**Kick-off: folding four-rotor crop-spraying drone**

Our customer rents spraying equipment to farms and contractors. They want a 10-litre, four-rotor spraying drone that goes out each morning in a van and comes back muddy, often after rough landings by people new to it. We plan 1,000 a year.

What it must do:

- Carry 10 litres (10 kg) of liquid and empty the tank in under 5 minutes.
- Fly on the customer's own battery pack: 44.4 V, 16 Ah, 15C, 130 x 195 x 88 mm, 4.3 kg, with a built-in 150 A slow fuse and the leads leaving one long side. With a full tank it must hover for 0.15 hours (9 minutes) on 3.7 kW.
- Have full thrust of at least 1.8 times take-off weight, for gusts.
- Weigh no more than 18 kg with battery and empty tank, so that two people lift it easily.
- Pack into 800 x 800 mm of van floor, no more than 650 mm high. One person packs and unpacks it without tools, and nothing comes loose that can be lost.
- Survive a 3 g landing with a full tank.
- Take a 60 mm filling spout. Filling and changing the battery need no tools.
- Keep its electronics bay to IP65. The whole machine works at 0 to 40 °C in spray mist, dust and mud, and is rinsed every day.
- Let the customer's workshop replace broken parts with hand tools.

We are a maker of light aircraft systems and farm equipment. We have our own machining, sheet-metal, composites, electronics and assembly departments, and regular suppliers for plastics, castings, rubber, forgings, extrusions, springs, surface treatment and standard parts.

Please start from the flight loads and the van, and show me where the margins are thin.

---

**1. What the rotors and legs must carry**

I allow 16.3 kg for the machine with its battery, so take-off mass is 26.3 kg and weight 258 N. Each rotor lifts 65 N in hover. I size for 130 N each at full thrust: 4 x 130 / 258 = 2.0 times the weight. A level 3 g landing puts 26.3 x 9.81 x 3 / 4 = 194 N on each leg.

**2. Propellers that nine minutes allow**

The pack holds 44.4 x 16 = 710 Wh. Nine minutes at 3.7 kW takes 555 Wh, or 78%.

- Propellers are about 705 mm across with 305 mm pitch. I estimate 2.4 N m each at 3,100 rpm in hover. That is 4 x 2.4 x 325 = 3.1 kW at the shafts, and 3.7 kW from the battery at 84% drive efficiency.
- Propellers of 600 mm lose. Power rises roughly as 1 / diameter, to 4.3 kW, and the same charge lasts under 8 minutes.

Each rotor is driven directly by a 125 rpm/V outrunner, rated 2.9 N m and 6.2 N m at its peak. Full thrust needs about 4.8 N m at 4,400 rpm, so it is for seconds only. Two sealed 6901 bearings, 29 mm apart, carry the shaft; 130 N is under a tenth of their static rating.

**3. Folding into the van**

Rotors stand 700 mm from the centre, 990 mm from their neighbours. Rigid arms would not fit 800 mm.

- Folding the arms down loses: with the hinge 395 mm from the rotor, the motor's rim would hang 490 - 395 - 44 = 51 mm off the ground, in the mud.
- Folding sideways keeps motors at 490 mm. An upright pin sits 305 mm out and 26 mm beside the arm. The arm turns 130°, where the motor stops about 5 mm short of the next hinge.

The blades fold too. Each reaches 320 mm from its bolt and lies back along the 395 mm between rotor and hinge. Packed, the machine is about 690 mm square.

**4. Locking the arm without loading its pin**

Thrust bends the hinge with 130 x 0.395 = 51 N m. A latch that only stops the fold would leave this to the pin. Its nylon lugs are about 42 mm apart and 6 mm thick, so each bore would see 51 / 0.042 = 1.2 kN, or 33 MPa, at full thrust, and could wear oval.

Instead each half of the hinge carries part of a coarse thread, and a sleeve screws over both. If the sleeve took all the bending, its thinnest section, at the thread relief, would see 17 MPa (44.7 N m / 2,610 mm3). It leaves the thread after about seven turns, slides back, 66 mm in all, and stays on the arm. Disc springs on the brass pin give friction, so a folded arm does not swing freely. Whether their 2.5 N m also holds it in a braking van is to be worked out once an arm is weighed; if not, it needs a captive strap.

Inboard is a 34.9 x 2 mm 6061-T6 tube. It sees 130 x 544 / 1,611 = 44 MPa at the frame's mouth. Outboard is a 35 x 32 mm carbon tube of 83 g; aluminium of that size would weigh 144 g.

**5. Liquid and battery on one centre line**

Placing tank and battery side by side loses. With 10 kg of liquid 100 mm off centre, the balance moves 10 x 100 / 26.3 = 38 mm as the tank empties. So the tank sits in the middle and the battery lies on top of it. The filler stands 228 mm behind the centre, clear of the canopy. The tank's extension under it holds about 1 litre, which still shifts the balance by roughly 1 x 220 / 26.3 = 8 mm.

The battery sits between bent-up guides under two straps. It is lifted 10 mm over the front lips and drawn forward. Its plug is also the isolator.

The tank rests on four ears of the leg braces and ties the two sides together. The legs are 18 x 1.5 mm tubes leaning 23°. At 3 g, without help from the tank, a leg sees 194 x 0.173 / 296 mm3 = 113 MPa at its socket. Where the upper brace's bolt passes through it, 224 mm3 are left, and it sees 194 x 0.110 / 224 = 95 MPa. Landing on one skid doubles the load: 226 MPa at the socket, barely under the 240 MPa yield of 6061-T6. One leg alone would bend. The legs need thicker tubes, unless the customer means level landings only.

**6. Keeping spray out, and putting it down**

The canopy closes on a 3 mm foam gasket squeezed to 2 mm, with an O-ring at each of its eight screws. The M3 screws pass through 4 mm holes, because ASA canopy and glass-filled nylon frame shrink differently. Leads enter through glands, sealed sockets and a rubber bung in each arm, and a membrane vent equalises pressure. Pump and flow-meter plugs fit only their own sockets.

Liquid runs through filter, pump, flow meter and manifold, on 8 mm hose, then by 6 mm hose to a nozzle under each motor. Power and signal leads run inside the arms. A slack coil beyond each hinge pays out as the arm folds.

**7. Making 1,000 a year**

- **Moulded PA6-GF30:** frame, lower cover, hinge halves, sleeves, blades, leg fittings and braces. All need draft and even walls. Close bores are drilled afterwards; the sleeve's thread is turned.
- **Moulded ASA and PP:** canopy; filler cap.
- **Rotationally moulded HDPE:** the tank, 3 mm thick. Fixing holes in the battery plate and bought units are wide, because the tank's shrinkage varies.
- **Die-cast A380:** motor mounts and clamp caps. The mount holds the speed controller and cools it through fins.
- **Turned:** motor bases, bells, spacers and nozzle stems in 6061-T6; shafts and blade bushes in 303 stainless; pivot pins in brass.
- **Milled 7075-T6:** propeller hubs and top bars.
- **Sawn and drilled 6061-T6:** stub tubes, legs and skids.
- **Laser-cut:** battery plate and radar bracket in 5052, also bent; electronics plate in phenolic laminate.
- **Etched FR4:** the power board.
- **Pressed EPDM and die-cut foam:** tube seals and skid caps; gaskets and pads.
- **Bought:** carbon tubes, motor stators and magnets, controllers, pump, nozzles, radars, camera, fuses, connectors and fasteners.

**8. Assembly and workshop repair**

1. Solder the power board, fit it with glands, sockets and battery leads into the frame, and close the lower cover.
2. Build and wire each arm on the bench. Draw in the leads before their seals and plugs go on.
3. Bolt each arm into the frame with two M4 bolts and plug it in.
4. Screw on the leg sockets. Slide in one side of the landing gear, then the tank, then the other side.
5. Fit hoses, electronics plate and canopy.
6. Fit the propellers, then the battery.

The tank comes out by reversing step 4. Blades are freed by four screws in the top bar. Changing an arm means removing the canopy and electronics plate, so it is a workshop job.

**9. Check against the brief**

| Target | Verdict |
|---|---|
| 10 litres | Not shown yet: 10.4 in the model, but 1% more shrinkage takes 0.3, and thick walls more. Measure the first mouldings; if short, the tank must grow |
| Empty in under 5 min | To be tested: four 015 nozzles pass about 2.4 L/min at 3 bar, so 4.2 min |
| 9 min hover at 3.7 kW | To be tested: calculated, using 78% of the charge |
| Thrust 1.8 times weight | To be tested: 2.0 calculated, for seconds only, as it draws 235 A through a 150 A slow fuse; long gusts then meet only 1.2 |
| 18 kg | To be weighed: 16.3 kg estimated |
| 800 x 800 x 650 mm | Met: about 690 x 690 x 573 |
| Packing without tools or loose parts | Met for folding: sleeves turn by hand and stay on the arms, arms and blades on their pins. The filler cap has no tether yet and needs one |
| 3 g landing | To be tested: tubes 113 MPa when level, 226 on one skid; nylon sockets unproven |
| 60 mm spout | Met: strainer narrows to 69 |
| Filling and battery without tools | Met, with the arms open for filling: cap, straps and plug are undone by hand |
| IP65 bay | To be tested |
| 0 to 40 °C, mist, dust, mud and rinsing | To be tested, also with mud in the sleeves' threads; motors and hinges are open and drain, but the 44.4 V plugs in the motor mounts and at the battery must still get seals |
| Repair with hand tools | Partly met: bolted parts are changed singly; riveted and bonded ones as a whole arm, and a blown arm fuse, which is soldered, as a whole power board. Legs are bolted to the upper braces, because with rivets a bent leg would cost a whole side of the landing gear. Will the customer stock whole arms and power boards? |

Weak spots:

- The hinge's first thread root is a notch in nylon that is bent at full thrust. I expect the thinnest margin in the airframe there, so it gets the first load test.
- Full thrust draws 4 x 4.8 x 461 / 0.85 / 44.4 = 235 A. The pack gives 16 x 15 = 240 A, so the motors' 6.2 N m peak cannot be used on all four at once. More than 240 A, or full thrust for too long, would cut the power in flight, so the flight controller is set to cap the total at 235 A, and to lower it to 108 A, which the motors draw at their rated 2.9 N m, before the time that the fuse's curve and the motors' heating allow is up. Thrust goes with current to the power 2/3, so long gusts then meet only 2.0 x (108 / 235)^(2/3) = 1.2 times the weight. How long must 1.8 last? Beyond what fuse and motors allow, the customer's pack needs a larger fuse and the drone larger motors, plugs and leads.
- With the battery's fuse alone, a short in one arm could cut all the power, or burn the arm's thinner wires first. So each arm has a quick 80 A fuse under the power board, which carries one motor's peak of 77 A. With the other three motors hovering at 21 A each, a short of 300 A is 300 / 80 = 3.8 times this fuse's rating, but (300 + 63) / 150 = 2.4 times the battery's. That it blows first, also before the pack's protection board cuts out above 240 A, and can break the pack's full short-circuit current, is still to be tested. One dead rotor still brings the machine down, so the manual keeps people well clear of it in flight.
- The tank has no baffles; sloshing needs flight tests.
- Four sleeves at about seven turns make 28 turns each time the machine is packed. Only friction keeps them tight in flight, so they need a vibration test. A sleeve that works loose drops the machine, so each also needs a captive spring catch, opened by hand, that engages only when the sleeve is screwed home. This need is missed: the model that follows has no catch, and the machine can't be released without one. Three things have to be worked out: a tooth shorter than the thread's 5.5 mm pitch, so that it can't drop in a turn early; a notch that still meets it as the nylon wears, when each 0.1 mm turns the home position by 360 x 0.1 / 5.5 = 7°; and a place clear of the folded motor, which stops 5 mm short of the next hinge.

design.py (build123d, millimetres) builds the pieces and their assembly, and ends with product, the parts list, where each made piece names the folder of its shop programs. Part 1 of 4:

FILE: design.py
"""Folding four-rotor spraying drone, 10 litre class."""
import functools
import math

from build123d import *


# Layout; the camera's end, -y, is the front
ARM_Z = 490  # arm axes over the floor
ARM_ANGLES = (45, 135, 225, 315)
ROTOR_R = 700
PIN_R, PIN_Y = 305, -26
FOLD = 130  # the motor then stands 5 mm off the next hinge, which it would meet at 131 degrees
DRAFT = 1
PILOT_D = 2.4  # for 2.9 tapping screws
RIVET_D, RIVET_HOLE = 3.2, 3.3

# Canopy and centre frame; heights count from the arm axes
BODY_PLAN = [(53, 156), (131, 78), (117, -14), (130, -83), (55, -156)]
BODY_CORNER = 7
CANOPY_WALL, CANOPY_SKIRT, CANOPY_EDGE = 2.4, 3, 3
CANOPY_ROWS = [  # y, foot of the spine (x, z), its edge (x, z), crown
    (162, 66, 36.5, 53, 38, 39), (130, 76, 37.5, 60, 47, 51), (90, 87, 38, 66, 59, 66), (45, 96, 38, 72, 69, 78), (0, 102, 38, 78, 72, 83),
    (-45, 106, 38, 84, 67, 79), (-85, 108, 37.5, 89, 55, 69), (-123, 108, 36.5, 93, 42, 55), (-162, 108, 34, 96, 35, 39)]
CANOPY_SCREWS = [(45, 138, 44), (119, 70, 33), (117, -69, 33), (45, -137, 33)]  # x, y, seat of the head
RIM_Z, SKIRT_Z = 25, -24
GASKET_T, GASKET_GAP = 3, 2
FRAME_INSET, FRAME_WALL, DECK_T, RIB_T, RIB_H = 0.2, 4, 3, 2.2, 16
RIBS = [((52, 35), (121.5, 35)), ((52, -35), (118, -35)), ((16, 67), (16, 153.5)), ((16, -67), (16, -153.5)), ((0, 96), (70, 96)), ((0, -96), (70, -96)),
        ((0, 138), (67, 138)), ((0, -137), (71, -137)), ((45, 70), (45, 153.5)), ((45, -70), (45, -153.5)), ((98, 35), (98, 80)), ((98, -35), (98, -80))]
SOCKET_D, SOCKET_END = 43, 156
SOCKET_START, SOCKET_STEP = 58, 64  # the step takes a seal
CANOPY_POST_D, CANOPY_HOLE, CANOPY_COUNTERBORE = 9, 4, 6.5  # the room round shank and head lets canopy and frame shrink differently
CANOPY_SPIGOT_D, CANOPY_SPIGOT_H, POST_RING = 6.2, 1.2, (6, 1.5)  # the spigot keeps the ring on and sets its squeeze between the posts' faces
RING_LEAD_IN, RING_LEAD_ANGLE = 0.5, 20
STUB_BOLTS, STUB_PAD_Z = (88, 132), 22.5
WELL_PLAN = [(15, 70), (56, 29), (56, -29), (15, -70)]
WELL_WALL, WELL_TOP, WELL_BOTTOM = 4.5, 20, -26
COVER_SCREWS = [(0, 72), (56, 32), (56, -32), (0, -72), (-56, -32), (-56, 32)]
COVER_T, COVER_DEPTH = 2.5, 4
BOARD_PLAN = [(13, 63), (42, 34), (42, -34), (13, -63)]
BOARD_Z, BOARD_T = -8, 2
BOARD_SCREWS = [(0, 56), (0, -56), (37, -20), (-37, 20)]
ARM_FUSE, ARM_FUSES = (12, 10, 5), [(22, -34), (34, 22), (-22, 34), (-34, -22)]  # under the board, clear of the battery's leads
ARM_SOCKET_AT = (18.5, -21.5)  # each mouth lies beside its arm's axis, so that the leads reach it in a slack bend
TERMINALS, TERMINAL_W, TERMINAL_H, SMALL_SOCKET_AT = [(34, 8), (34, -8)], 12, 10, [(-18, -38), (18, 38)]
TERMINAL_PINS, TERMINAL_PIN_D = [(2.54 * (i - 1.5), 2.54 * (j - 1.5)) for i in range(4) for j in range(4)], 1.5
TERMINAL_THREAD, TERMINAL_PIN_PLAY, TERMINAL_PIN_L = 8, 0.3, BOARD_T - 0.2  # the pins end inside the board, as an arm's socket and plug lie flat over them
LUG_L, LUG_T, LUG_D = 24, 1.5, 8  # ring lug for 8 AWG
WELL_GLANDS, WELL_GLAND_Z, GLAND_GAP = (10, -10), BOARD_Z - TERMINAL_H - LUG_T + LUG_D / 2, 1.4  # a rubber ring is squeezed in the gap
DECK_SOCKETS = {"radars": (100, 24), "battery": (-100, 24), "pump": (-100, -24), "meter": (-30.5, -117), "camera": (0, -117)}
DATA_SOCKETS = ("radars", "battery", "camera")  # four poles wired alike; the pump's and the meter's plugs fit only their own sockets
DECK_VENT, DECK_PAD = (0, 117), 4.5
TRAY_Z, TRAY_T, TRAY_SCREWS = 23, 2, [(62, 18), (62, -18), (-62, 18), (-62, -18), (0, 96), (0, -96)]
LEG_PAD_Z, LEG_SCREWS = -34, [(x, y) for x in (-9, 23) for y in (-17, 17)]

# Arm; the hinge's sizes count from the pin along the tube
TUBE_D, TUBE_BORE = 35, 32
SEAL_FLANGE, SEAL_SKIRT, SEAL_WEB, SEAL_SQUEEZE = 4.5, 6, 4, 1
STUB_D, STUB_WALL, STUB_START = 1.375 * 25.4, 2, SOCKET_STEP + SEAL_FLANGE - SEAL_SQUEEZE  # 1 3/8 inch drawn tube
HINGE_D, HINGE_BACK, HINGE_SEAT, HINGE_FLOOR = 40, -62, -12, -5.6
HINGE_RIVETS, HINGE_PAD = (-53, -25), 20.4
COLLAR_D, COLLAR_BACK, SPLIT = 46, -4, 8
LUG_BACK, LUG_R, LUG_Z, FORK_Z = -18, 7.4, 24, 17.65
TONGUE_END, TONGUE_EDGE, TONGUE_ROOT_R, SHELL_EDGE = 55, -6, 1.6, -12
THREAD_D, THREAD_ROOT, PITCH, THREAD_TURNS, THREAD_START, THREAD_CREST, THREAD_PLAY = 43, 40, 5.5, 6, 11, 1.4, 0.2
KNUCKLE_R, KNUCKLE_Z, HEEL_R, HEEL_ANGLE = 5.5, 16.25, 7.4, -40
KEY_HOLES, KEY_D, KEY_BORE, KEY_L = (22, 36), 3, 3.1, 5  # the pins are set in the joint's epoxy
SPIGOT_END, SPIGOT_EDGE, BOND_GAP, CABLE_BORE, CABLE_CHAMFER = 46, -9, 0.05, 25, 1.5
SLEEVE_D, SLEEVE_NOSE_D, SLEEVE_CROWN, SLEEVE_NOSE, SLEEVE_END, SLEEVE_RELIEF, SLEEVE_TRAVEL = 48.5, 44.5, 46, 59, 66, (42, 51), 66
PIVOT_D, PIVOT_HEAD_D, PIVOT_HEAD_H, PIVOT_SEAT, PIVOT_THREAD = 6, 13, 2.5, 6, 12.5
PIVOT_WASHER_T, DISC_D, DISC_BORE, DISC_T, DISC_CONE = 1.6, 12.5, 6.2, 0.7, 0.1  # the cone is 0.3 when free: 1200 N on the fork and 2.5 N m of friction
DISC_PAIR = 2 * DISC_T + DISC_CONE
HOSE_D, HOSE_Z, STUB_CLIP, ARM_CLIPS = 6, -23, 190, (160, 270)
COIL_START, COIL_PITCH, COIL_TURNS, COIL_R, COIL_ANGLE, COIL_RAMP = 18, 85, 3.5, 10, 45, 1.125  # the leads' slack for folding; the coil widens over its first turn

# Motor; sizes count from its axis at the height of the tube
MOUNT_D, MOUNT_WALL, MOUNT_DEPTH, MOUNT_FLOOR = 88, 3.5, 38, 3
NECK_D, NECK_END, NECK_BLEND, CLAMP_GAP, TUBE_END, SEAL_T = 40, -92, 50, 0.5, -49, 6
POWER_D, SIGNAL_D, PHASE_D, BRAID_D, LEAD_GRIP = 4, 2, 3.5, 9, 0.9
SEAL_HOLES, BRAID_Y = [(3.2, -7, POWER_D), (-3.2, -7, POWER_D), (0, -11, SIGNAL_D)], -8  # y, z and the lead; the braid passes beside the stub's bolts
EARS, EAR_Y, EAR_D, EAR_T, CAP_EAR_T = (-83.5, -75), 23.5, 9, 6, 4
CAP_WINDOWS, CAP_RIVET = (-79.5, -60), -70
CAP_RAIL_Y, CAP_RAIL_T, CAP_RAIL_H = 17.5, 3.6, 13
BELL_D, BELL_BORE, BELL_BOTTOM, BELL_TOP, BELL_T = 84, 81, 6.5, 44, 4.5
FAN_BORE, FAN_PORTS, FAN_PORT_D, FAN_Z = 74, 14, 7, 35  # the ports pump air in under the bell's rim and up between the coils
BASE_Z, BASE_T, BASE_SCREW_R, LEAD_R, LEAD_ANGLES = -2.5, 6, 35.5, 22, (300, 270, 240)
BEARING_D, BEARING_BORE, BEARING_W, BEARING_Z = 24, 12, 6, (1, 30)  # 6901
STATOR_D, STATOR_BORE, STATOR_Z, STATOR_H, SLOTS, POLES = 72, 30, 9, 20, 24, 28
SHAFT_SEAT_D, SHAFT_HEAD_D, SHAFT_HEAD_H, SHAFT_END, CLIP_D, CLIP_T, SHIM_T, SHIM_PLAY = 15, 18, 2, -3, 9, 1.1, 0.5, 0.1
ESC_D, ESC_H, LAMP_X, DRAIN_X = 75, 15, 18, -35
STEM_D, STEM_L, STEM_THREAD, STEM_BOSS, STEM_TIP, NOZZLE_DROP, JAM_NUT_T = 12, 74, 8, 9, 17, 7, 4

# Propeller; heights count from the top of the bell
BOLT_R, BAR_W, BAR_T = 32.5, 19, 5
HUB_SCREW, HUB_EAR_D, HUB_FLANGE_T, HUB_T, HUB_POST, BAR_SCREW = (11.5, 13.2), 9, 3, 8, 18, 13.5
ROOT_D, ROOT_T, BUSH_D, BLADE_WASHER_T = 21, 10, 10, 1
ROOT_CORE_X, ROOT_CORE_Y, ROOT_CORE_ANGLE = 15.5, 3, 4  # the rib between the two cores carries the tension of the root's underside into the eye
ROOT_CORE_L, ROOT_CORE_W, ROOT_CORE_DEPTH, ROOT_CORE_DRAFT = 18, 2.4, 6.5, 2
WAVE_GAP, WAVE_T = 0.7, 0.25  # a wave spring under each blade sets its friction
BLADE_GAP = WAVE_GAP + ROOT_T + 2 * BLADE_WASHER_T
BLADE_Z = (WAVE_GAP + BLADE_GAP) / 2
BLADE_L, BLADE_PITCH, CAMBER = 320, 305, 0.05  # 12 inch pitch: 6.6 kg of thrust at 3100 rpm and 2.4 N m, 13 kg at 4400 rpm and 4.8 N m
BLADE_ROWS = [  # x, straight edge, full edge, thickness, share of the pitch angle
    (3, -9, 9, 5.5, 0), (12, -12.5, 12.5, 5.5, 0.08), (22, -17, 17.5, 5.5, 0.25), (33, -20.2, 22.6, 5.4, 0.5), (46, -21.2, 28, 5.2, 0.75), (60, -21, 32.4, 5, 0.93), (75, -20.6, 33.3, 4.8, 1),
    (100, -19.5, 31.2, 4.5, 1), (135, -18, 28, 4, 1), (175, -16.2, 24.7, 3.5, 1), (220, -14.4, 21.2, 3, 1), (270, -12.4, 17.8, 2.5, 1), (324, -10.4, 14.6, 2, 1)]

# Landing gear; places count along the leg from the skid
LEG_D, LEG_WALL, LEG_Y, LEAN = 18, 1.5, 61, 23
SKID_X, SKID_Z, SKID_HALF = 263, 13, 227
FITTING_D, FITTING_BORE = 23, 18.2
TEE_L, TEE_H, TEE_BOLT = 30, 34, 25
FOOT_D, FOOT_L, FOOT_FLOOR = 26, 54, 4
LOWER_AT, UPPER_AT, HOLDER_AT = 110, 284, 358
LADDER_W, LADDER_T, RAIL_W, RUNGS, CLAMP_Y = 14, 6, 3, 13, 45
EAR_REACH, EAR_W, TANK_EAR_T, EAR_DEPTH, CLIP_AT = 40, 18, 4, 11, (11.5, 44)
RING_BOLT_Z, RING_NUT_X = -2.8, -FITTING_D / 2 - 1.5  # each nut bears on the end of its ear's channel, below the channel's roof
LEG_FLANGE_T, LEG_SEAT, LEG_BOLT, LEG_SOCKET_L = 4, 9, 27, 39
SIN_LEAN, COS_LEAN = math.sin(math.radians(LEAN)), math.cos(math.radians(LEAN))
LEG_TOP = (ARM_Z + LEG_PAD_Z - SKID_Z) / COS_LEAN
LEG_TOP_X = SKID_X - LEG_TOP * SIN_LEAN
LEG_START = FITTING_BORE / 2
HOLDER_PAD, HOLDER_PAD_H, HOLDER_SCREWS = 17, 45, [(8, 18), (-8, -18)]
EAR_HOLE, PLATE_HOLE, FOOT_HOLE, PUMP_FOOT_HOLE = 6.8, 6.5, 5, 5.5  # wide enough for the tank's shrinkage to vary by 1%

# Tank; heights count from its widest line, which lies on the upper braces
TANK_Z = SKID_Z + UPPER_AT * COS_LEAN
TANK_PLAN = [(62, 156), (116, 151), (134, 112), (134, -121), (117, -144), (50, -153)]  # to the centres of the edge radii
TANK_ROWS = [(-92, 0.6), (0, 1), (28, 0.985), (52, 0.86)]  # height and scale of the plan
TANK_R, TANK_EDGE, TANK_WALL, TANK_FILL = 8, 2, 3, 1.5  # the melt rounds the corners inside
TANK_TOP, TANK_BOTTOM = TANK_ROWS[-1][0] + TANK_R, TANK_ROWS[0][0] - TANK_R
FILLER_Y, NECK_R, NECK_ROOT_W, NECK_TOP = 228, 62, 68, 70
MOUTH_D, MOUTH_PITCH, MOUTH_TOP, MOUTH_BORE, MOUTH_HOLE = 104, 3, 94, 84, 90
NOTCH_Y, NOTCH_W = -136, 76
OUTLET_Y, OUTLET_D, OUTLET_L, OUTLET_BORE, OUTLET_HOLE, OUTLET_GAP = 48, 32, 18, 16, 22, 1.6
TANK_BOLT_X = SKID_X - UPPER_AT * SIN_LEAN - EAR_REACH
PUMP_AT, PUMP_HOLES = (0, -46), [(x, y) for x in (-32, 32) for y in (-28, 22)]
METER = Location(Plane((-70, 46, TANK_BOTTOM), (1, 0, 0), (0, 0, -1)))
MANIFOLD = Location(Plane((0, 100, TANK_BOTTOM), (0, -1, 0), (0, 0, -1)))
FITTING_HOLES = [(20, 12), (20, -12)]
RADAR_Y, RADAR_HOLE, BRACKET_Y, BRACKET_HOLE, BRACKET_FACE, RADAR_DROP = 196, 36, 238, 18, 250, 42
SHEET_T, BEND_R = 1.9, 2
PLATE_W, PLATE_REAR, PLATE_NOSE, PLATE_SCREWS = 160, 108, -118, [(x, y) for x in (-72, 72) for y in (-98, 98)]
STRAP_Y, STRAP_W, STRAP_T = (-45, 45), 20, 1.2
BATTERY, BATTERY_PAD_T, BATTERY_PLAY, TAB_RELIEF, TAB_CORNER = (130, 195, 88), 2, 1, 2, 4
GUIDES, GUIDE_H = [(-74, 20), (0, 44), (74, 20)], 16  # middle and width of the tabs along each side of the battery
REAR_STOP, REAR_STOP_H, LIPS, LIP_H = [(0, 80)], 22, [(-46, 20), (46, 20)], 13  # the battery is lifted over the lips at the front
TONGUE_W, CAMERA_FACE, CAMERA_Z, CAMERA_HOLE = 18, -143, 4, 18
FRONT_RADAR_Z = -42  # under the camera
CAP_D, CAP_H, CAP_WALL, CAP_SIDES, CAP_DISC_D, CAP_RISE, VENT_D = 112, 22, 3, 12, 95, 4, 26
SCREEN_D, SCREEN_T, CAP_CORE, CAP_STEP = 88, 1, MOUTH_D - 4, GASKET_GAP  # the step seats on the neck

DOWN = (Align.CENTER, Align.CENTER, Align.MAX)
UP = (Align.CENTER, Align.CENTER, Align.MIN)
CUT = Mode.SUBTRACT
LEVEL = Plane.XY.rotated((0, LEAN, 0))  # the horizontal, seen from a leg


def tan(angle):
    return math.tan(math.radians(angle))


def polar(r, angle):
    return r * math.cos(math.radians(angle)), r * math.sin(math.radians(angle))


def both_sides(half):
    return [*half, *((-p[0], *p[1:]) for p in reversed(half))]


def plan(half, inset=0.0, radius=0.0):
    """A symmetric outline from its right half, set in and with rounded corners."""
    with BuildSketch() as sketch:
        Polygon(*both_sides(half)[::-1], align=None)
        if inset:
            offset(amount=-inset, kind=Kind.INTERSECTION)
        if radius:
            fillet(sketch.vertices(), radius)
    return sketch.sketch


def turned(points, axis=Axis.Z, rounds=()):
    """A solid of revolution from (radius, place along the axis); rounds: (corner, radius)."""
    laid = (lambda p: p) if axis == Axis.Z else (lambda p: p[::-1])
    with BuildPart() as part:
        with BuildSketch(Plane.XZ) as profile:
            with BuildLine():
                Polyline(*map(laid, points), close=True)
            make_face()
            for corner, radius in rounds:
                fillet(profile.vertices().sort_by_distance(laid(corner))[0], radius)
        revolve(axis=axis)
    return part.part


def boss(d, z0, z1, draft=DRAFT):
    """A drafted post or core pin from z0 to z1, d across at z1."""
    return turned([(0, z0), (d / 2 + abs(z1 - z0) * tan(draft), z0), (d / 2, z1), (0, z1)])


def rib(a, b, z0, z1, t=RIB_T):
    """A rib from point a to point b that is t thick at z = 0 and drafted up to z1 and down to z0."""
    way = Vector(*b) - Vector(*a)
    with BuildPart() as part:
        with BuildSketch(Plane(origin=a, x_dir=Vector(0, 0, 1).cross(way), z_dir=way)):
            Polygon(*both_sides([(t / 2 - abs(z) * tan(0.6), z) for z in (z0, 0, z1) if z0 <= z <= z1]), align=None)
        extrude(amount=way.length, dir=way.normalized())
    return part.part


def posts(post, places):
    return [post.moved(Pos(*place)) for place in places]


def drilled(d, depth):
    """A blind hole down from z = 0, with the drill's point."""
    return turned([(0, 0), (d / 2, 0), (d / 2, -depth), (0, -depth - d / 2 / tan(59))])


# Body

def canopy_form(wall=0, skirt=0):
    """The canopy's outside, or with walls the room under it."""
    with BuildPart() as roof:
        for y, foot_x, foot_z, edge_x, edge_z, crown in CANOPY_ROWS:
            run, rise = foot_x - edge_x, edge_z - foot_z
            half = [(145, foot_z - 3), (foot_x + 14, foot_z - 0.8), (foot_x + 4, foot_z - 0.2), (foot_x - 0.1 * run, foot_z + 0.05 * rise), (foot_x - run / 2, foot_z + rise / 2),
                    (edge_x + 0.05 * run, edge_z - 0.03 * rise), (edge_x - 7, edge_z + 0.2 * (crown - edge_z)), (0.45 * edge_x, crown)]
            line = [Vector(p) for p in both_sides(half)]
            ways = [(line[min(k + 1, len(line) - 1)] - line[max(k - 1, 0)]).normalized() for k in range(len(line))]
            poles = [p + Vector(-w.Y, w.X) * wall for p, w in zip(line, ways)]
            with BuildSketch(Plane.XZ.offset(-y)):
                with BuildLine():
                    BSpline(poles, [0] * 3 + list(range(len(poles) - 2)) + [len(poles) - 3] * 3, 3)
                    Polyline(poles[-1], (poles[-1].X, 0), (poles[0].X, 0), poles[0])
                make_face()
        loft()
    with BuildPart() as form:
        with BuildSketch(Plane.XY.offset(RIM_Z + GASKET_GAP - bool(wall))):
            add(plan(BODY_PLAN, skirt, BODY_CORNER - skirt))
        extrude(amount=30, taper=3)
        with BuildSketch(Plane.XY.offset(RIM_Z + GASKET_GAP + 29 - bool(wall))):
            add(plan(BODY_PLAN, wall + 10))
        extrude(amount=40)
        add(roof.part, mode=Mode.INTERSECT)
    return form.part


def make_canopy():
    screws, shoulder = both_sides(CANOPY_SCREWS), RIM_Z + CANOPY_SPIGOT_H
    spigot_r, hole_r, head_r = CANOPY_SPIGOT_D / 2, CANOPY_HOLE / 2, CANOPY_COUNTERBORE / 2
    with BuildPart() as room:
        add(canopy_form(CANOPY_WALL, CANOPY_SKIRT))
        add(posts(boss(CANOPY_POST_D, 70, shoulder), (p[:2] for p in screws)), mode=CUT)
    with BuildPart() as foot:
        add(boss(CANOPY_POST_D, RIM_Z + GASKET_GAP, shoulder))
        add(turned([(0, shoulder), (spigot_r, shoulder), (spigot_r, RIM_Z + RING_LEAD_IN), (spigot_r - RING_LEAD_IN * tan(RING_LEAD_ANGLE), RIM_Z), (0, RIM_Z)]))
    with BuildPart() as canopy:
        add(canopy_form())
        fillet(canopy.faces().filter_by(GeomType.BSPLINE).sort_by(SortBy.AREA)[-1].edges(), CANOPY_EDGE)
        add(room.part, mode=CUT)
        add(posts(foot.part, (p[:2] for p in screws)))
        add([turned([(0, 70), (head_r + 0.45, 70), (head_r, seat), (hole_r + 0.1, seat), (hole_r, RIM_Z), (0, RIM_Z)]).moved(Pos(x, y)) for x, y, seat in screws], mode=CUT)
    return canopy.part


def make_canopy_gasket():
    with BuildPart() as gasket:
        with BuildSketch():
            add(plan(BODY_PLAN, 0.3, BODY_CORNER))
            add(plan(BODY_PLAN, 3.8, BODY_CORNER - 3.5), mode=CUT)
        extrude(amount=GASKET_T)
    return gasket.part


def leg_pads():
    return [(sx * (LEG_TOP_X + x), sy * LEG_Y + y) for sx in (1, -1) for sy in (1, -1) for x, y in LEG_SCREWS]


def leg_core(x, y):
    """The pin that cores a leg's post: from above and blind, or under an arm's socket from below, its tip shaped to stay a wall short of the bore."""
    if abs(abs(x) - abs(y)) / math.sqrt(2) > SOCKET_D / 2:
        return boss(5, RIB_H + 10, LEG_PAD_Z + 13.5).moved(Pos(x, y))
    with BuildPart() as pin:
        add(boss(3.6, LEG_PAD_Z, -5, 0.5).moved(Pos(x, y)))
        with Locations(Rot(0, 0, math.copysign(ARM_ANGLES[0], x * y))):
            Cylinder(SOCKET_D / 2 - 0.5, 2 * SOCKET_END, rotation=(0, 90, 0), mode=CUT)
    return pin.part


def frame_moulding():
    """The frame as it leaves the mould, its four sockets still solid."""
    deck, canopy_screws = DECK_T / 2, [p[:2] for p in both_sides(CANOPY_SCREWS)]
    stub_bolts = [polar(r, a) for r in STUB_BOLTS for a in ARM_ANGLES]
    with BuildPart() as well:
        for z in (WELL_TOP + 3, WELL_BOTTOM):
            extrude(Pos(0, 0, z) * plan(WELL_PLAN, WELL_WALL - 0.25, 2), BOARD_Z - z, taper=0.6)
        add(posts(boss(7.5, BOARD_Z, BOARD_Z - 10), BOARD_SCREWS), mode=CUT)
        add([rib((x, y), (x * 1.5, y * 1.22), BOARD_Z - 10, BOARD_Z, 3.5) for x, y in BOARD_SCREWS], mode=CUT)
    with BuildPart() as frame:
        outside = plan(BODY_PLAN, FRAME_INSET, BODY_CORNER)
        extrude(outside, RIM_Z, taper=0.6)
        extrude(outside, SKIRT_Z, taper=0.6)
        for z0, z1 in ((RIM_Z, deck), (SKIRT_Z, -deck)):
            extrude(Pos(0, 0, z0) * plan(BODY_PLAN, FRAME_INSET + FRAME_WALL - 0.3, 3.5), z1 - z0, taper=0.6, mode=CUT)
        for z in (WELL_TOP, WELL_BOTTOM):
            extrude(plan(WELL_PLAN, 0, 6), z, taper=0.6)
        with PolarLocations(0, 4, ARM_ANGLES[0]):
            add(turned([(0, SOCKET_START), (SOCKET_D / 2 - 2.5, SOCKET_START), (SOCKET_D / 2 - 2.5, SOCKET_STEP - 2), (SOCKET_D / 2, SOCKET_STEP + 3), (SOCKET_D / 2, SOCKET_END), (0, SOCKET_END)], Axis.X))
        add([rib((side * a[0], a[1]), (side * b[0], b[1]), -RIB_H, RIB_H) for a, b in RIBS for side in (1, -1)])
        add(posts(boss(10, 0, STUB_PAD_Z), stub_bolts) + posts(boss(10, 0, -STUB_PAD_Z), stub_bolts) + posts(boss(CANOPY_POST_D, 0, RIM_Z), canopy_screws) + posts(boss(7, 0, TRAY_Z), TRAY_SCREWS)
            + posts(boss(7.5, 0, WELL_BOTTOM), COVER_SCREWS) + posts(boss(10, 0, LEG_PAD_Z), leg_pads()) + posts(boss(20, 0, deck - DECK_PAD), [*DECK_SOCKETS.values(), DECK_VENT]))
        add(well.part, mode=CUT)
        canopy_insert = turned([(0, RIM_Z), (2, RIM_Z), (2, RIM_Z - 6), (1.6, RIM_Z - 6), (1.5, RIM_Z - 13), (0, RIM_Z - 13)])
        leg_insert = turned([(0, LEG_PAD_Z), (2.5, LEG_PAD_Z), (2.5, LEG_PAD_Z + 8), (2.1, LEG_PAD_Z + 8), (2.05, LEG_PAD_Z + 11), (0, LEG_PAD_Z + 11)])
        pilots = posts(boss(PILOT_D, 0, -10, 0), [(*p, TRAY_Z) for p in TRAY_SCREWS] + [(*p, BOARD_Z) for p in BOARD_SCREWS]) + posts(boss(PILOT_D - 0.2, WELL_BOTTOM, WELL_BOTTOM + 14.5, 0.5), COVER_SCREWS)
        add(posts(canopy_insert, canopy_screws) + posts(leg_insert, leg_pads()) + pilots, mode=CUT)
        add([leg_core(*p) for p in leg_pads()] + posts(boss(4, -RIB_H - 2, RIM_Z - 15.5), canopy_screws) + posts(boss(3, -RIB_H - 2, TRAY_Z - 12.5), TRAY_SCREWS)
            + posts(boss(3, WELL_TOP + 1, WELL_BOTTOM + 17), COVER_SCREWS[::3]), mode=CUT)  # the posts are cored from behind
    return frame.part


def make_frame():
    r, seat = TUBE_D / 2, TUBE_BORE / 2
    with BuildPart() as holes:
        with PolarLocations(0, 4, ARM_ANGLES[0]):
            add(turned([(0, 50), (seat, 50), (seat, SOCKET_STEP - (r - seat) / tan(59)), (r, SOCKET_STEP), (r, SOCKET_END - 0.6), (r + 0.6, SOCKET_END), (0, SOCKET_END)], Axis.X))
            with Locations(*((along, 0) for along in STUB_BOLTS)):
                Cylinder(2.1, 2 * STUB_PAD_Z)
        with Locations(*DECK_SOCKETS.values(), DECK_VENT):
            Cylinder(6, 10)  # M12 x 1.5 for the panel sockets and the vent
        with Locations(*(Pos(-WELL_PLAN[1][0], y, WELL_GLAND_Z) * Rot(0, 0, 180) for y in WELL_GLANDS)):
            Cylinder(6, 12, rotation=(0, 90, 0))
            with Locations((10, 0)):
                Cylinder(6.5, 90, rotation=(0, 90, 0), align=UP)  # the tap's way through the skirt
    with BuildPart() as frame:
        add(frame_moulding())
        add(holes.part, mode=CUT)
    return frame.part


def cover_plan(grow=0.0):
    with BuildSketch() as sketch:
        add(plan(WELL_PLAN, -grow, 6))
        with Locations(*COVER_SCREWS):
            Circle(4.2 + grow)
    return sketch.sketch


def make_lower_cover():
    with BuildPart() as cover:
        extrude(cover_plan(), -COVER_T)
        with BuildSketch(Plane.XY.offset(-COVER_T)):
            add(plan(WELL_PLAN, 6, 7))
        extrude(amount=-COVER_DEPTH, taper=20)
        extrude(plan(WELL_PLAN, 7.5, 5), -COVER_DEPTH, taper=20, mode=CUT)
        with Locations(*COVER_SCREWS):
            add(boss(5.4, 0, GASKET_GAP))
            Cylinder(1.6, 10, mode=CUT)
    return cover.part


def make_cover_gasket():
    with BuildPart() as gasket:
        with BuildSketch():
            add(plan(WELL_PLAN, 0, 6))
            with Locations(*COVER_SCREWS):
                Circle(6)
            add(plan(WELL_PLAN, 5.5, 2), mode=CUT)
            with Locations(*COVER_SCREWS):
                Circle(2.8, mode=CUT)
        extrude(amount=GASKET_T)
    return gasket.part


XT90, XT90_GRIP, XT90_NOSE, XT90_PITCH = (27, 20.8, 10), 11, 10, 10.9
XT30, XT30_GRIP, XT30_NOSE, XT30_PITCH = (10, 10, 5.2), 7, 4.5, 5
ARM_PINS = [tuple(Vector(ARM_SOCKET_AT[0] - 24.6, ARM_SOCKET_AT[1] + side * XT90_PITCH / 2).rotate(Axis.Z, a))[:2] for a in ARM_ANGLES for side in (1, -1)]  # XT90PW


def make_power_board():
    with BuildPart() as board:
        with BuildSketch():
            add(plan(BOARD_PLAN))
            with Locations(*BOARD_SCREWS):
                Circle(1.6, mode=CUT)
            with Locations(*ARM_PINS):
                Circle(1.9, mode=CUT)
            with Locations(*TERMINALS):
                with Locations(*TERMINAL_PINS):
                    Circle(TERMINAL_PIN_D / 2, mode=CUT)
            with Locations(*SMALL_SOCKET_AT):
                with GridLocations(XT30_PITCH, 0, 2, 1):
                    Circle(0.95, mode=CUT)
        extrude(amount=BOARD_T)
    return board.part


TRAY_PLAN = [(22, 146), (28, 104), (40, 46), (88, 36), (88, -36), (40, -46), (28, -104), (22, -146)]
TRAY_SLOTS = [(0, 36), (0, -36)]


def make_electronics_plate():
    with BuildPart() as plate:
        with BuildSketch():
            add(plan(TRAY_PLAN, 0, 6))
            with Locations(*TRAY_SLOTS):
                SlotOverall(52, 13, mode=CUT)
            with Locations(*TRAY_SCREWS):
                Circle(1.7, mode=CUT)
        extrude(amount=TRAY_T)
    return plate.part


# Arm

def make_stub_tube():
    with BuildPart() as tube:
        with BuildSketch(Plane.YZ.offset(STUB_START)):
            Circle(STUB_D / 2)
            Circle(STUB_D / 2 - STUB_WALL, mode=CUT)
        extrude(amount=PIN_R + HINGE_SEAT - STUB_START)
        with Locations(*((r, 0) for r in STUB_BOLTS)):
            Cylinder(2.1, 40, mode=CUT)
        with Locations(*(Pos(PIN_R + x, 0) * Rot(a, 0, 0) for x in HINGE_RIVETS for a in (0, 90))):
            Cylinder(RIVET_HOLE / 2, 40, mode=CUT)
    return tube.part


@functools.cache
def thread_turn(play):
    """One turn of the hinge's trapezoidal ridge about x; with play, the sleeve's groove."""
    root, crest = THREAD_ROOT / 2 - 0.4, THREAD_D / 2 + play
    tip = THREAD_CREST / 2 + play * tan(30)
    foot = tip + (crest - root) * tan(30)
    with BuildPart() as turn:
        with BuildLine() as path:
            Helix(PITCH, PITCH, root)
        with BuildSketch(Plane.XZ):
            Polygon((root, -foot), (crest, -tip), (crest, tip), (root, foot), align=None)
        sweep(path=path.line, is_frenet=True)
    return turn.part.moved(Rot(0, 90, 0))


def ridges(angle, y0, y1):
    """The thread's ridges between y0 and y1, each turn starting at that angle about the arm."""
    with BuildPart() as part:
        with Locations(Pos(THREAD_START + PITCH * angle / 360, 0) * Rot(angle, 0, 0)):
            add(thread_turn(0))
        with Locations((0, (y0 + y1) / 2)):
            Box(200, y1 - y0, 100, mode=Mode.INTERSECT)
    return [part.part.moved(Pos(k * PITCH, 0)) for k in range(THREAD_TURNS)]


def lug_plan():
    with BuildSketch() as sketch:
        Polygon((LUG_R, 4), (-3, 4), (-3, 0), (LUG_BACK, -9), (LUG_BACK, PIN_Y - LUG_R), (LUG_R, PIN_Y - LUG_R), align=None)
        fillet(sketch.vertices().group_by(Axis.Y)[0].sort_by(Axis.X)[-1], LUG_R)
        fillet(sketch.vertices().group_by(Axis.Y)[0].sort_by(Axis.X)[0], 4)
    return sketch.sketch


def fork_room():
    """What the side core leaves free for the moving half: the trough of the tongue and the fork, less the fold stop."""
    flare = 60 * tan(0.6)
    with BuildPart() as room:
        with BuildSketch(Plane.YZ.offset(LUG_BACK - 8)):
            Circle(FORK_Z)
            Polygon((0, FORK_Z), (-60, FORK_Z + flare), (-60, -FORK_Z - flare), (0, -FORK_Z), align=None)
        extrude(amount=100)
        stop = [Vector(0, PIN_Y) + Vector(polar(r, HEEL_ANGLE - FOLD)) for r in (KNUCKLE_R + 0.8, 9)]
        with BuildSketch():
            Polygon((HINGE_FLOOR, 25), stop[0], stop[1], (-9.4, -9), (-9.4, 25), align=None)
        extrude(amount=30, both=True, mode=CUT)
        add(turned([(0, -40), (HINGE_D / 2, -40), (HINGE_D / 2, -9), (0, -9)], Axis.X), mode=CUT)
    return room.part


def fixed_half_moulding():
    r, collar = HINGE_D / 2, COLLAR_D / 2
    with BuildSketch() as pockets:
        add(lug_plan())
        offset(amount=-2, kind=Kind.INTERSECTION)
        with Locations((0, PIN_Y)):
            Circle(LUG_R, mode=CUT)
            with PolarLocations(20, 3, 122, 87):
                Rectangle(40, 1.4, mode=CUT)
        with Locations((1.6, 0)):
            Rectangle(1.4, 60, mode=CUT)
    with BuildPart() as half:
        add(turned([(0, HINGE_BACK), (r - 0.8, HINGE_BACK), (r, HINGE_BACK + 0.8), (r, COLLAR_BACK), (collar, COLLAR_BACK + 0.5), (collar, SPLIT - 0.1), (r, SPLIT),
                    (r, TONGUE_END - 3), (r - 1.2, TONGUE_END - 0.2), (FORK_Z - 1, TONGUE_END), (0, TONGUE_END)], Axis.X, [((r, SPLIT), TONGUE_ROOT_R)]))
        add(ridges(-90, TONGUE_EDGE - 1, 30))
        with BuildSketch():
            with Locations((SPLIT, TONGUE_EDGE)):
                RectangleRounded(60, 40, TONGUE_ROOT_R, align=(Align.MIN, Align.MAX))
        extrude(amount=30, both=True, mode=CUT)
        extrude(lug_plan(), LUG_Z, both=True, taper=DRAFT)
        with Locations(*(Pos(x, 0) * Rot(a, 0, 0) for x in HINGE_RIVETS for a in range(0, 360, 90))):
            add(boss(8.4, r - 2, HINGE_PAD, 30))
        for z in (LUG_Z, 3 - LUG_Z):
            extrude(Pos(0, 0, z) * pockets.sketch, -3, mode=CUT)
        add(fork_room(), mode=CUT)
    return half.part


def make_fixed_half():
    with BuildPart() as half:
        add(fixed_half_moulding())
        r, way = TUBE_D / 2, CABLE_BORE / 2 + 1.5
        add(turned([(0, HINGE_BACK), (r + 0.5, HINGE_BACK), (r, HINGE_BACK + 0.5), (r, HINGE_SEAT), (way, HINGE_SEAT + (r - way) / tan(59)),
                    (way, HINGE_FLOOR - CABLE_CHAMFER), (way + CABLE_CHAMFER, HINGE_FLOOR), (0, HINGE_FLOOR)], Axis.X), mode=CUT)
        with Locations(*(Pos(x, 0) * Rot(a, 0, 0) for x in HINGE_RIVETS for a in (0, 90))):
            Cylinder(RIVET_HOLE / 2, 50, mode=CUT)
        with Locations((0, PIN_Y)):
            Cylinder(PIVOT_D / 2, 60, mode=CUT)
    return half.part


def make_outer_tube():
    with BuildPart() as tube:
        with BuildSketch(Plane.YZ.offset(SPLIT)):
            Circle(TUBE_D / 2)
            Circle(TUBE_BORE / 2, mode=CUT)
        extrude(amount=ROTOR_R - PIN_R + TUBE_END - SPLIT)
        with Locations(*((x, 0) for x in KEY_HOLES)):
            Cylinder(KEY_BORE / 2, 40, mode=CUT)
        with Locations((ROTOR_R - PIN_R + CAP_RIVET, 0)):
            Cylinder(RIVET_HOLE / 2, 20, align=UP, mode=CUT)
    return tube.part


def tube_room():
    """What the core leaves free from the tube's side: the bore of the spigot, its open flank and the inside of the threaded shell."""
    r, bore, far = TUBE_D / 2 + BOND_GAP, CABLE_BORE / 2, 100
    flare = (far - SPLIT) * tan(0.55)
    with BuildPart() as room:
        add(turned([(0, SPLIT), (r, SPLIT), (r + flare, far), (0, far)], Axis.X))
        with BuildSketch():
            Polygon((0, SPIGOT_EDGE - 0.5), (SPIGOT_END, SPIGOT_EDGE), (SPIGOT_END, 30), (0, 30), align=None)
        extrude(amount=30, both=True, mode=CUT)
        add(turned([(0, SPLIT), (bore, SPLIT), (bore + flare, far), (0, far)], Axis.X))
    return room.part


def cable_mouth():
    """The bell mouth over which the leads slide as the arm folds."""
    bore = CABLE_BORE / 2
    return turned([(0, SPLIT), (bore, SPLIT), (bore + 0.2, 1), (bore + 3.4, -4.5), (bore + 3.8, -30), (0, -30)], Axis.X, [((bore + 0.2, 1), 6)])


def moving_half_moulding():
    r, root, spigot = TUBE_D / 2, THREAD_ROOT / 2, TUBE_BORE / 2 - BOND_GAP
    pin = Vector(0, PIN_Y)
    with BuildPart() as shell:
        add(turned([(15, 1), (root, 1.2), (root, TONGUE_END - 3), (root - 1.2, TONGUE_END - 0.2), (r, TONGUE_END), (r, SPLIT), (15, SPLIT)], Axis.X))
        add(ridges(90, -30, SHELL_EDGE + 1))
        with BuildSketch(Plane.YZ):
            Polygon((SHELL_EDGE + 0.3, 0), (SHELL_EDGE - 0.2, 25), (30, 25), (30, -25), (SHELL_EDGE - 0.2, -25), align=None)
        extrude(amount=60, mode=CUT)
    with BuildPart() as pockets:  # cores in the knuckle
        with BuildSketch(Plane.XY.offset(KNUCKLE_Z + 1)):
            with Locations((1.4, -16.6)):
                RectangleRounded(6.4, 7.4, 1.5)
        extrude(amount=0.5 - KNUCKLE_Z, taper=DRAFT)
        add(boss(PIVOT_D - 1, KNUCKLE_Z + 1, 0).moved(Pos(pin)))
        mirror(about=Plane.XY)
        Cylinder(r - 0.8, 40, rotation=(0, 90, 0), mode=CUT)
    with BuildPart() as half:
        add(turned([(0, -8), (r, -8), (r, SPLIT), (spigot, SPLIT), (spigot, SPIGOT_END - 0.8), (spigot - 0.8, SPIGOT_END), (0, SPIGOT_END)], Axis.X))
        with BuildSketch():
            Polygon((-20, -20), (-5.2, -20), (4.6, 20), (-20, 20), align=None)
        extrude(amount=30, both=True, mode=CUT)
        add(shell.part)
        with BuildSketch():
            Polygon((-4.8, PIN_Y), pin + Vector(polar(HEEL_R + 0.2, HEEL_ANGLE)) * 0.3, pin + Vector(polar(HEEL_R + 0.2, HEEL_ANGLE)), (HEEL_R + 0.2, PIN_Y), (HEEL_R + 0.2, -10.5), (-3.2, -10.5), (-5.2, -19), align=None)
        extrude(amount=KNUCKLE_Z - 0.3, both=True, taper=0.6)
        with Locations(pin):
            add(turned([(0, -KNUCKLE_Z), (KNUCKLE_R - 0.2, -KNUCKLE_Z), (KNUCKLE_R, 0), (KNUCKLE_R - 0.2, KNUCKLE_Z), (0, KNUCKLE_Z)]))
        add([tube_room(), cable_mouth(), pockets.part], mode=CUT)
    return half.part


def make_moving_half():
    with BuildPart() as half:
        add(moving_half_moulding())
        with Locations((0, PIN_Y)):
            Cylinder(PIVOT_D / 2 + 0.05, 60, mode=CUT)
        with Locations(*((x, 0) for x in KEY_HOLES)):
            Cylinder(KEY_BORE / 2, 40, mode=CUT)
    return half.part


SLEEVE_OUTSIDE = [(SLEEVE_D / 2 - 1, SPLIT), (SLEEVE_D / 2 - 0.5, SPLIT + 0.6), (SLEEVE_D / 2, SLEEVE_CROWN), (SLEEVE_NOSE_D / 2, SLEEVE_NOSE),
                  (SLEEVE_NOSE_D / 2 - 0.2, SLEEVE_END - 1), (SLEEVE_NOSE_D / 2 - 1.2, SLEEVE_END)]
SLEEVE_MINOR, SLEEVE_MAJOR, SLEEVE_GUIDE = THREAD_ROOT / 2 + THREAD_PLAY, THREAD_D / 2 + THREAD_PLAY + 0.1, TUBE_D / 2 + 0.15
SLEEVE_INSIDE = [(SLEEVE_GUIDE, SLEEVE_END), (SLEEVE_GUIDE, TONGUE_END + 2), (SLEEVE_MINOR, TONGUE_END + 2), (SLEEVE_MINOR, SLEEVE_RELIEF[1]), (SLEEVE_MAJOR, SLEEVE_RELIEF[1]),
                 (SLEEVE_MAJOR, SLEEVE_RELIEF[0]), (SLEEVE_MINOR, SLEEVE_RELIEF[0]), (SLEEVE_MINOR, SPLIT + 1.4), (SLEEVE_MINOR + 1.4, SPLIT)]


def make_lock_sleeve():
    with BuildPart() as sleeve:
        add(turned(SLEEVE_OUTSIDE + SLEEVE_INSIDE, Axis.X))
        for k in range(-1, THREAD_TURNS):  # the thread is turned after moulding
            with Locations((THREAD_START + k * PITCH, 0)):
                add(thread_turn(THREAD_PLAY), mode=CUT, clean=False)
    return sleeve.part


PIVOT_SHANK = 2 * LUG_Z + 1  # no shoulder: the nut bears on the disc springs, and has 3.6 of thread left to take up wear
PIVOT_PROFILE = [(0, PIVOT_HEAD_H), (PIVOT_HEAD_D / 2 - 0.8, PIVOT_HEAD_H), (PIVOT_HEAD_D / 2, PIVOT_HEAD_H - 0.8), (PIVOT_HEAD_D / 2, 0), (PIVOT_D / 2 + 0.02, 0), (PIVOT_D / 2 + 0.02, -PIVOT_SEAT),
                 (PIVOT_D / 2 - 0.02, -PIVOT_SEAT - 0.5), (PIVOT_D / 2 - 0.02, 1 - PIVOT_SHANK), (PIVOT_D / 2, -PIVOT_SHANK), (PIVOT_D / 2, 0.7 - PIVOT_SHANK - PIVOT_THREAD),
                 (PIVOT_D / 2 - 0.7, -PIVOT_SHANK - PIVOT_THREAD), (0, -PIVOT_SHANK - PIVOT_THREAD)]


def make_pivot_pin():
    with BuildPart() as pin:
        add(turned(PIVOT_PROFILE))  # knurled under its head for the upper lug, M6 at its tip
    return pin.part


# Motor

def neck_plan():
    """The mount from above: the cup, blended into the neck."""
    with BuildSketch() as sketch:
        Circle(MOUNT_D / 2)
        Rectangle(-NECK_END - 1, NECK_D, align=(Align.MAX, Align.CENTER))
        fillet([v for v in sketch.vertices() if -45 < v.X < -30], NECK_BLEND)
    return sketch.sketch


def ear_plan():
    with BuildSketch() as sketch:
        with Locations(*((x, 0) for x in EARS)):
            SlotCenterToCenter(2 * EAR_Y, EAR_D, rotation=90)
    return sketch.sketch


EAR_HOLES = [(x, side * EAR_Y) for x in EARS for side in (1, -1)]
MOTOR_SCREWS = [polar(BASE_SCREW_R, a) for a in ARM_ANGLES]
FLOOR_Z = MOUNT_FLOOR - MOUNT_DEPTH
SCREW_SEAT_Z = BASE_Z - 4.5
GATE_PAD = (8, 3)

def mount_casting(stock=0.0):
    top = -CLAMP_GAP
    with BuildPart() as mount:
        add(turned([(0, NECK_END - 0.4), (NECK_D / 2, NECK_END + 0.1), (NECK_D / 2, -30), (0, -30)], Axis.X))
        split(bisect_by=Plane.XY.offset(top), keep=Keep.BOTTOM)
        extrude(Pos(0, 0, top) * neck_plan(), -4, taper=2)
        add(turned([(0, top), (MOUNT_D / 2, top), (MOUNT_D / 2 - (MOUNT_DEPTH - 3) * tan(1.5), 2.5 - MOUNT_DEPTH), (MOUNT_D / 2 - 3.5, -MOUNT_DEPTH), (0, -MOUNT_DEPTH)]))
        extrude(Pos(0, 0, top) * ear_plan(), -EAR_T, taper=2)
        with Locations((MOUNT_D / 2, 0, top)):
            Box(2, *GATE_PAD, align=(Align.MAX, Align.CENTER, Align.MAX))  # where the gate is trimmed
        for y in (-26, -15, 15, 26):  # cooling fins
            reach = 30 if abs(y) < 20 else 16
            with BuildSketch(Plane.XY.offset(-MOUNT_DEPTH)):
                with Locations((0, y)):
                    SlotOverall(2 * reach - 6, 2.6)
            extrude(amount=-5, taper=4)
        with BuildSketch(Plane.XY.offset(-MOUNT_DEPTH)):  # ribs that brace the nozzle's boss
            SlotCenterToCenter(30, 2.6, rotation=90)
            with Locations((-8, 0)):
                SlotOverall(38, 2.6)
        extrude(amount=-4.5, taper=4)
        add(boss(STEM_D + 3, -MOUNT_DEPTH, -MOUNT_DEPTH - STEM_BOSS, 2))
        with BuildPart(mode=CUT):
            inside = MOUNT_D / 2 - MOUNT_WALL
            add(turned([(0, 0), (inside, 0), (inside - 1, FLOOR_Z + 1.5), (inside - 2.5, FLOOR_Z), (0, FLOOR_Z)]))
            with BuildSketch(Plane.XY.offset(FLOOR_Z)):
                with PolarLocations(BASE_SCREW_R + 5, 4, ARM_ANGLES[0]):
                    SlotCenterToCenter(10, 14)
            extrude(amount=BASE_Z + stock - FLOOR_Z, taper=2, mode=CUT)
            seat, relief = TUBE_END + SEAL_T, TUBE_D / 2 + 0.9  # the bung's flange lies free
            add(turned([(0, NECK_END - 1), (TUBE_D / 2, NECK_END - 1), (TUBE_D / 2, TUBE_END - 2), (relief, TUBE_END - 1.4), (relief, seat), (14.5, seat + 0.3), (14.5, -30), (0, -30)], Axis.X))
        with Locations(*MOTOR_SCREWS):
            add(boss(7.6, -MOUNT_DEPTH - 6, SCREW_SEAT_Z, 1.5), mode=CUT)
        add(boss(STEM_THREAD - 2.5, -MOUNT_DEPTH - STEM_BOSS, FLOOR_Z, 2), mode=CUT)
        with Locations((LAMP_X, 0)):
            add(boss(9, FLOOR_Z, -MOUNT_DEPTH, 3), mode=CUT)
        with Locations((DRAIN_X, 0)):
            add(boss(4, FLOOR_Z, -MOUNT_DEPTH, 3), mode=CUT)
    return mount.part


def make_motor_mount():
    with BuildPart() as mount:
        add(mount_casting())
        with Locations((0, 0, BASE_Z)):
            Cylinder(BELL_D / 2, 3, align=UP, mode=CUT)
        with Locations(*MOTOR_SCREWS):
            Cylinder(2.25, 20, mode=CUT)
        with Locations(*EAR_HOLES):
            Cylinder(1.5, 20, mode=CUT)  # M3
        with Locations((0, 0, FLOOR_Z)):
            Cylinder(STEM_THREAD / 2, 20, align=DOWN, mode=CUT)  # M8
    return mount.part


def cap_casting():
    with BuildPart() as cap:
        add(turned([(0, NECK_END - 0.4), (NECK_D / 2, NECK_END + 0.1), (NECK_D / 2, TUBE_END - 0.8), (0, TUBE_END + 0.1)], Axis.X))
        split(bisect_by=Plane.XY.offset(CLAMP_GAP), keep=Keep.TOP)
        extrude(Pos(0, 0, CLAMP_GAP) * ear_plan(), CAP_EAR_T, taper=2)
        with BuildSketch(Plane.XY.offset(CLAMP_GAP)):
            with Locations(*(((NECK_END + TUBE_END) / 2, side * CAP_RAIL_Y) for side in (1, -1))):
                Rectangle(TUBE_END - NECK_END - 2, CAP_RAIL_T)
        extrude(amount=CAP_RAIL_H, taper=2)
        Cylinder(TUBE_D / 2, 200, rotation=(0, 90, 0), mode=CUT)
        with BuildSketch(Plane.XY.offset(NECK_D / 2 + 1)):
            with Locations(*((x, 0) for x in CAP_WINDOWS)):
                SlotOverall(19, 10, rotation=90)
        extrude(amount=-10, taper=3, mode=CUT)
    return cap.part


def make_clamp_cap():
    with BuildPart() as cap:
        add(cap_casting())
        with Locations(*EAR_HOLES):
            Cylinder(1.6, 50, mode=CUT)
        with Locations((CAP_RIVET, 0)):
            Cylinder(RIVET_HOLE / 2, 50, mode=CUT)
    return cap.part


def make_tube_seal():
    """A bung in each end of an arm. Its three leads are threaded through before their plugs are soldered on, and the web that grips them is squeezed by the tube."""
    r, rim, inside = TUBE_BORE / 2 + 0.75, TUBE_D / 2 + 0.3, 13
    with BuildPart() as seal:
        add(turned([(inside + 0.3, SEAL_FLANGE), (rim - 0.8, SEAL_FLANGE), (rim, SEAL_FLANGE - 0.8), (rim, 0), (r, 0), (r, 1.5 - SEAL_SKIRT), (r - 1.5, -SEAL_SKIRT), (0, -SEAL_SKIRT),
                    (0, SEAL_WEB - SEAL_SKIRT), (inside, SEAL_WEB - SEAL_SKIRT)], Axis.X))
        with BuildSketch(Plane.YZ):
            for y, z, d in SEAL_HOLES:
                with Locations((y, z)):
                    Circle(LEAD_GRIP * d / 2)
        extrude(amount=-SEAL_SKIRT, mode=CUT)
    return seal.part


BEARING_TUBE_TOP = BEARING_Z[1] + BEARING_W
BASE_OUTSIDE = [(BELL_D / 2 - 0.53, BASE_Z), (BELL_D / 2 - 0.03, BASE_Z + 0.5), (BELL_D / 2 - 0.03, BASE_Z + BASE_T - 0.5), (BELL_D / 2 - 0.53, BASE_Z + BASE_T), (17, BASE_Z + BASE_T), (17, STATOR_Z),
                (STATOR_BORE / 2 - 0.02, STATOR_Z), (STATOR_BORE / 2 - 0.02, BEARING_TUBE_TOP - 0.6), (STATOR_BORE / 2 - 0.62, BEARING_TUBE_TOP)]
BEARING_SEAT_R = BEARING_D / 2 - 0.009  # still tight 65 K above the room; the fan keeps the seats near 40 K
BASE_UPPER_BORE = [(BEARING_SEAT_R + 0.4, BEARING_TUBE_TOP), (BEARING_SEAT_R, BEARING_TUBE_TOP - 0.4), (BEARING_SEAT_R, BEARING_Z[1]), (10.5, BEARING_Z[1])]
BASE_LOWER_BORE = [(10.5, BEARING_Z[0] + BEARING_W), (BEARING_SEAT_R, BEARING_Z[0] + BEARING_W), (BEARING_SEAT_R, BEARING_Z[0] + 0.4), (BEARING_SEAT_R + 0.4, BEARING_Z[0]), (30, BEARING_Z[0]), (30, BASE_Z)]


def make_motor_base():
    with BuildPart() as base:
        add(turned(BASE_OUTSIDE + BASE_UPPER_BORE + BASE_LOWER_BORE))
        with Locations(*MOTOR_SCREWS):
            Cylinder(2, 10, mode=CUT)  # M4
        with Locations(*(polar(LEAD_R, a) for a in LEAD_ANGLES)):
            Cylinder(2.5, 10, mode=CUT)
    return base.part


def make_stator():
    with BuildPart() as stator:
        with BuildSketch(Plane.XY.offset(STATOR_Z)):
            Circle(STATOR_D / 2)
            with PolarLocations(STATOR_D / 2, SLOTS, 180 / SLOTS):
                Rectangle(22, 1.7, mode=CUT)  # the air's way between the coils
            Circle(STATOR_BORE / 2, mode=CUT)
        extrude(amount=STATOR_H)
        with BuildSketch(Plane.XY.offset(STATOR_Z - 3)):
            with PolarLocations(29.5, SLOTS):
                Rectangle(8.6, 4.6)
        extrude(amount=STATOR_H + 6)
        with Locations(*((*polar(LEAD_R, a), STATOR_Z) for a in LEAD_ANGLES)):
            Cylinder(2.2, 3, align=DOWN)
    return stator.part


MAGNET_Z, MAGNET_H = STATOR_Z - 1, STATOR_H + 2


def make_magnet_ring():
    with BuildPart() as ring:
        with BuildSketch(Plane.XY.offset(MAGNET_Z)):
            Circle(BELL_BORE / 2 - 0.03)
            Circle(BELL_BORE / 2 - 1.5, mode=CUT)
            with PolarLocations(STATOR_D / 2 + 1.9, POLES):
                Rectangle(2.8, 6.6)
        extrude(amount=MAGNET_H)
    return ring.part


BELL_OUTSIDE = [(BELL_D / 2 - 0.3, BELL_BOTTOM), (BELL_D / 2, BELL_BOTTOM + 0.3), (BELL_D / 2, BELL_TOP - 3), (BELL_D / 2 - 3, BELL_TOP)]
BELL_INSIDE = [(SHAFT_SEAT_D / 2, BELL_TOP), (SHAFT_SEAT_D / 2, BELL_TOP - BELL_T + 0.3), (SHAFT_SEAT_D / 2 + 0.3, BELL_TOP - BELL_T), (FAN_BORE / 2, BELL_TOP - BELL_T), (FAN_BORE / 2, MAGNET_Z + MAGNET_H),
               (BELL_BORE / 2, MAGNET_Z + MAGNET_H), (BELL_BORE / 2, BELL_BOTTOM + 0.4), (BELL_BORE / 2 + 0.4, BELL_BOTTOM)]
HUB_SCREWS = [(sx * HUB_SCREW[0], sy * HUB_SCREW[1]) for sx in (1, -1) for sy in (1, -1)]
FAN_HOLES = [Rot(0, 0, 360 * k / FAN_PORTS) * Pos(BELL_D / 2, 0, FAN_Z) * Rot(0, 90, 0) for k in range(FAN_PORTS)]


def make_rotor_bell():
    with BuildPart() as bell:
        add(turned(BELL_OUTSIDE + BELL_INSIDE))
        with Locations(*((*p, BELL_TOP) for p in HUB_SCREWS)):
            Hole(1.5)  # M3
        with Locations(*FAN_HOLES):
            Cylinder(FAN_PORT_D / 2, 2 * (BELL_D - FAN_BORE), mode=CUT)
    return bell.part


CLIP_Z = BEARING_Z[0] - SHIM_T - SHIM_PLAY - CLIP_T
SHAFT_R, SHAFT_SEAT_R = BEARING_BORE / 2 + 0.003, SHAFT_SEAT_D / 2 + 0.02
SHAFT_PROFILE = [(0, SHAFT_END), (SHAFT_R - 0.6, SHAFT_END), (SHAFT_R, SHAFT_END + 0.6), (SHAFT_R, CLIP_Z), (CLIP_D / 2, CLIP_Z), (CLIP_D / 2, CLIP_Z + CLIP_T + 0.05), (SHAFT_R, CLIP_Z + CLIP_T + 0.05), (SHAFT_R, BEARING_TUBE_TOP),
                 (SHAFT_SEAT_R - 0.3, BEARING_TUBE_TOP), (SHAFT_SEAT_R, BEARING_TUBE_TOP + 0.8), (SHAFT_SEAT_R, BELL_TOP), (SHAFT_HEAD_D / 2 - 0.02, BELL_TOP), (SHAFT_HEAD_D / 2 - 0.02, BELL_TOP + SHAFT_HEAD_H - 0.4),
                 (SHAFT_HEAD_D / 2 - 0.42, BELL_TOP + SHAFT_HEAD_H), (0, BELL_TOP + SHAFT_HEAD_H)]


def make_rotor_shaft():
    with BuildPart() as shaft:
        add(turned(SHAFT_PROFILE))
    return shaft.part


SPACER_L, SPACER_D, SPACER_BORE = BEARING_Z[1] - BEARING_Z[0] - BEARING_W, 15.5, 12.2
SPACER_PROFILE = [(SPACER_BORE / 2, 0), (SPACER_D / 2 - 0.2, 0), (SPACER_D / 2, 0.2), (SPACER_D / 2, SPACER_L - 0.2), (SPACER_D / 2 - 0.2, SPACER_L), (SPACER_BORE / 2, SPACER_L)]


def make_bearing_spacer():  # between the inner rings, so that the shaft is pressed in without loading the balls
    with BuildPart() as spacer:
        add(turned(SPACER_PROFILE))
    return spacer.part


PHASE, PHASE_GRIP, PHASE_NOSE, PHASE_PITCH = (14, 20, 9), 10, 7, 6
SIGNAL, SIGNAL_GRIP, SIGNAL_NOSE = (7, 9, 6), 4, 3.5
ESC_SUPPLY = Pos(-12, 0, ESC_H + XT90[2] / 2) * Rot(0, 0, 180)
ESC_SIGNAL = Pos(-12, -16, ESC_H + SIGNAL[2] / 2) * Rot(0, 0, 180)
ESC_PHASES = Pos(16, 0, ESC_H + PHASE[2] / 2) * Rot(0, 0, 90)


def make_speed_controller():
    """Potted to fill the mount's floor, with its three sockets on top."""
    with BuildPart() as esc:
        with BuildSketch():
            Circle(ESC_D / 2)
            with PolarLocations(BASE_SCREW_R + 5, 4, ARM_ANGLES[0]):
                SlotCenterToCenter(10, 15.5, mode=CUT)
            with Locations((DRAIN_X - 1, 0)):
                Circle(4.5, mode=CUT)
        extrude(amount=ESC_H)
        for place, size, nose in ((ESC_SUPPLY, (16, *XT90[1:]), XT90_NOSE), (ESC_SIGNAL, SIGNAL, SIGNAL_NOSE), (ESC_PHASES, PHASE, PHASE_NOSE)):
            add(keyed_socket(size, nose).moved(place))
        with Locations((LAMP_X, 0)):
            Cylinder(4.2, MOUNT_FLOOR + 2, align=DOWN)
    return esc.part


STEM_PROFILE = [(0, 11), (STEM_THREAD / 2 - 0.8, 11), (STEM_THREAD / 2, 10.2), (STEM_THREAD / 2, 2), (3, 2), (3, 0), (STEM_D / 2, 0), (STEM_D / 2, -STEM_L), (3, -STEM_L), (3, -STEM_L - 2),
                (STEM_THREAD / 2, -STEM_L - 2), (STEM_THREAD / 2, 0.8 - STEM_L - STEM_TIP), (STEM_THREAD / 2 - 0.8, -STEM_L - STEM_TIP), (0, -STEM_L - STEM_TIP)]


def make_nozzle_stem():
    with BuildPart() as stem:
        add(turned(STEM_PROFILE))  # M8 at both ends: the upper is set with thread locker, the lower takes the nozzle and the jam nut that holds its aim
        with Locations((0, 0, -STEM_L / 2)):
            Cylinder(2, STEM_D, rotation=(90, 0, 0), mode=CUT)  # for a tommy bar
    return stem.part


def make_nozzle():
    with BuildPart() as nozzle:
        add(turned([(4, 0), (8, 0), (9, -1), (9, -30), (12, -30), (12, -42), (6, -44), (5, -50), (0.6, -50), (0.6, -44), (3, -42), (3, -17), (0, -17), (0, -13), (4, -13)]))
        with Locations((0, 0, -22)):
            add(turned([(0, -24), (6, -24), (6, -21), (5, -21), (5, -8), (0, -8)], Axis.X))
            add(turned([(0, 8), (7, 8), (7, 14), (10, 14), (10, 24), (8, 26), (0, 26)], Axis.X))
            add(turned([(0, -24), (2, -24), (2, 0), (0, 0)], Axis.X), mode=CUT)
        with Locations((0, 0, -36)):
            Box(34, 4, 10)
            Cylinder(3, 10, mode=CUT)
    return nozzle.part
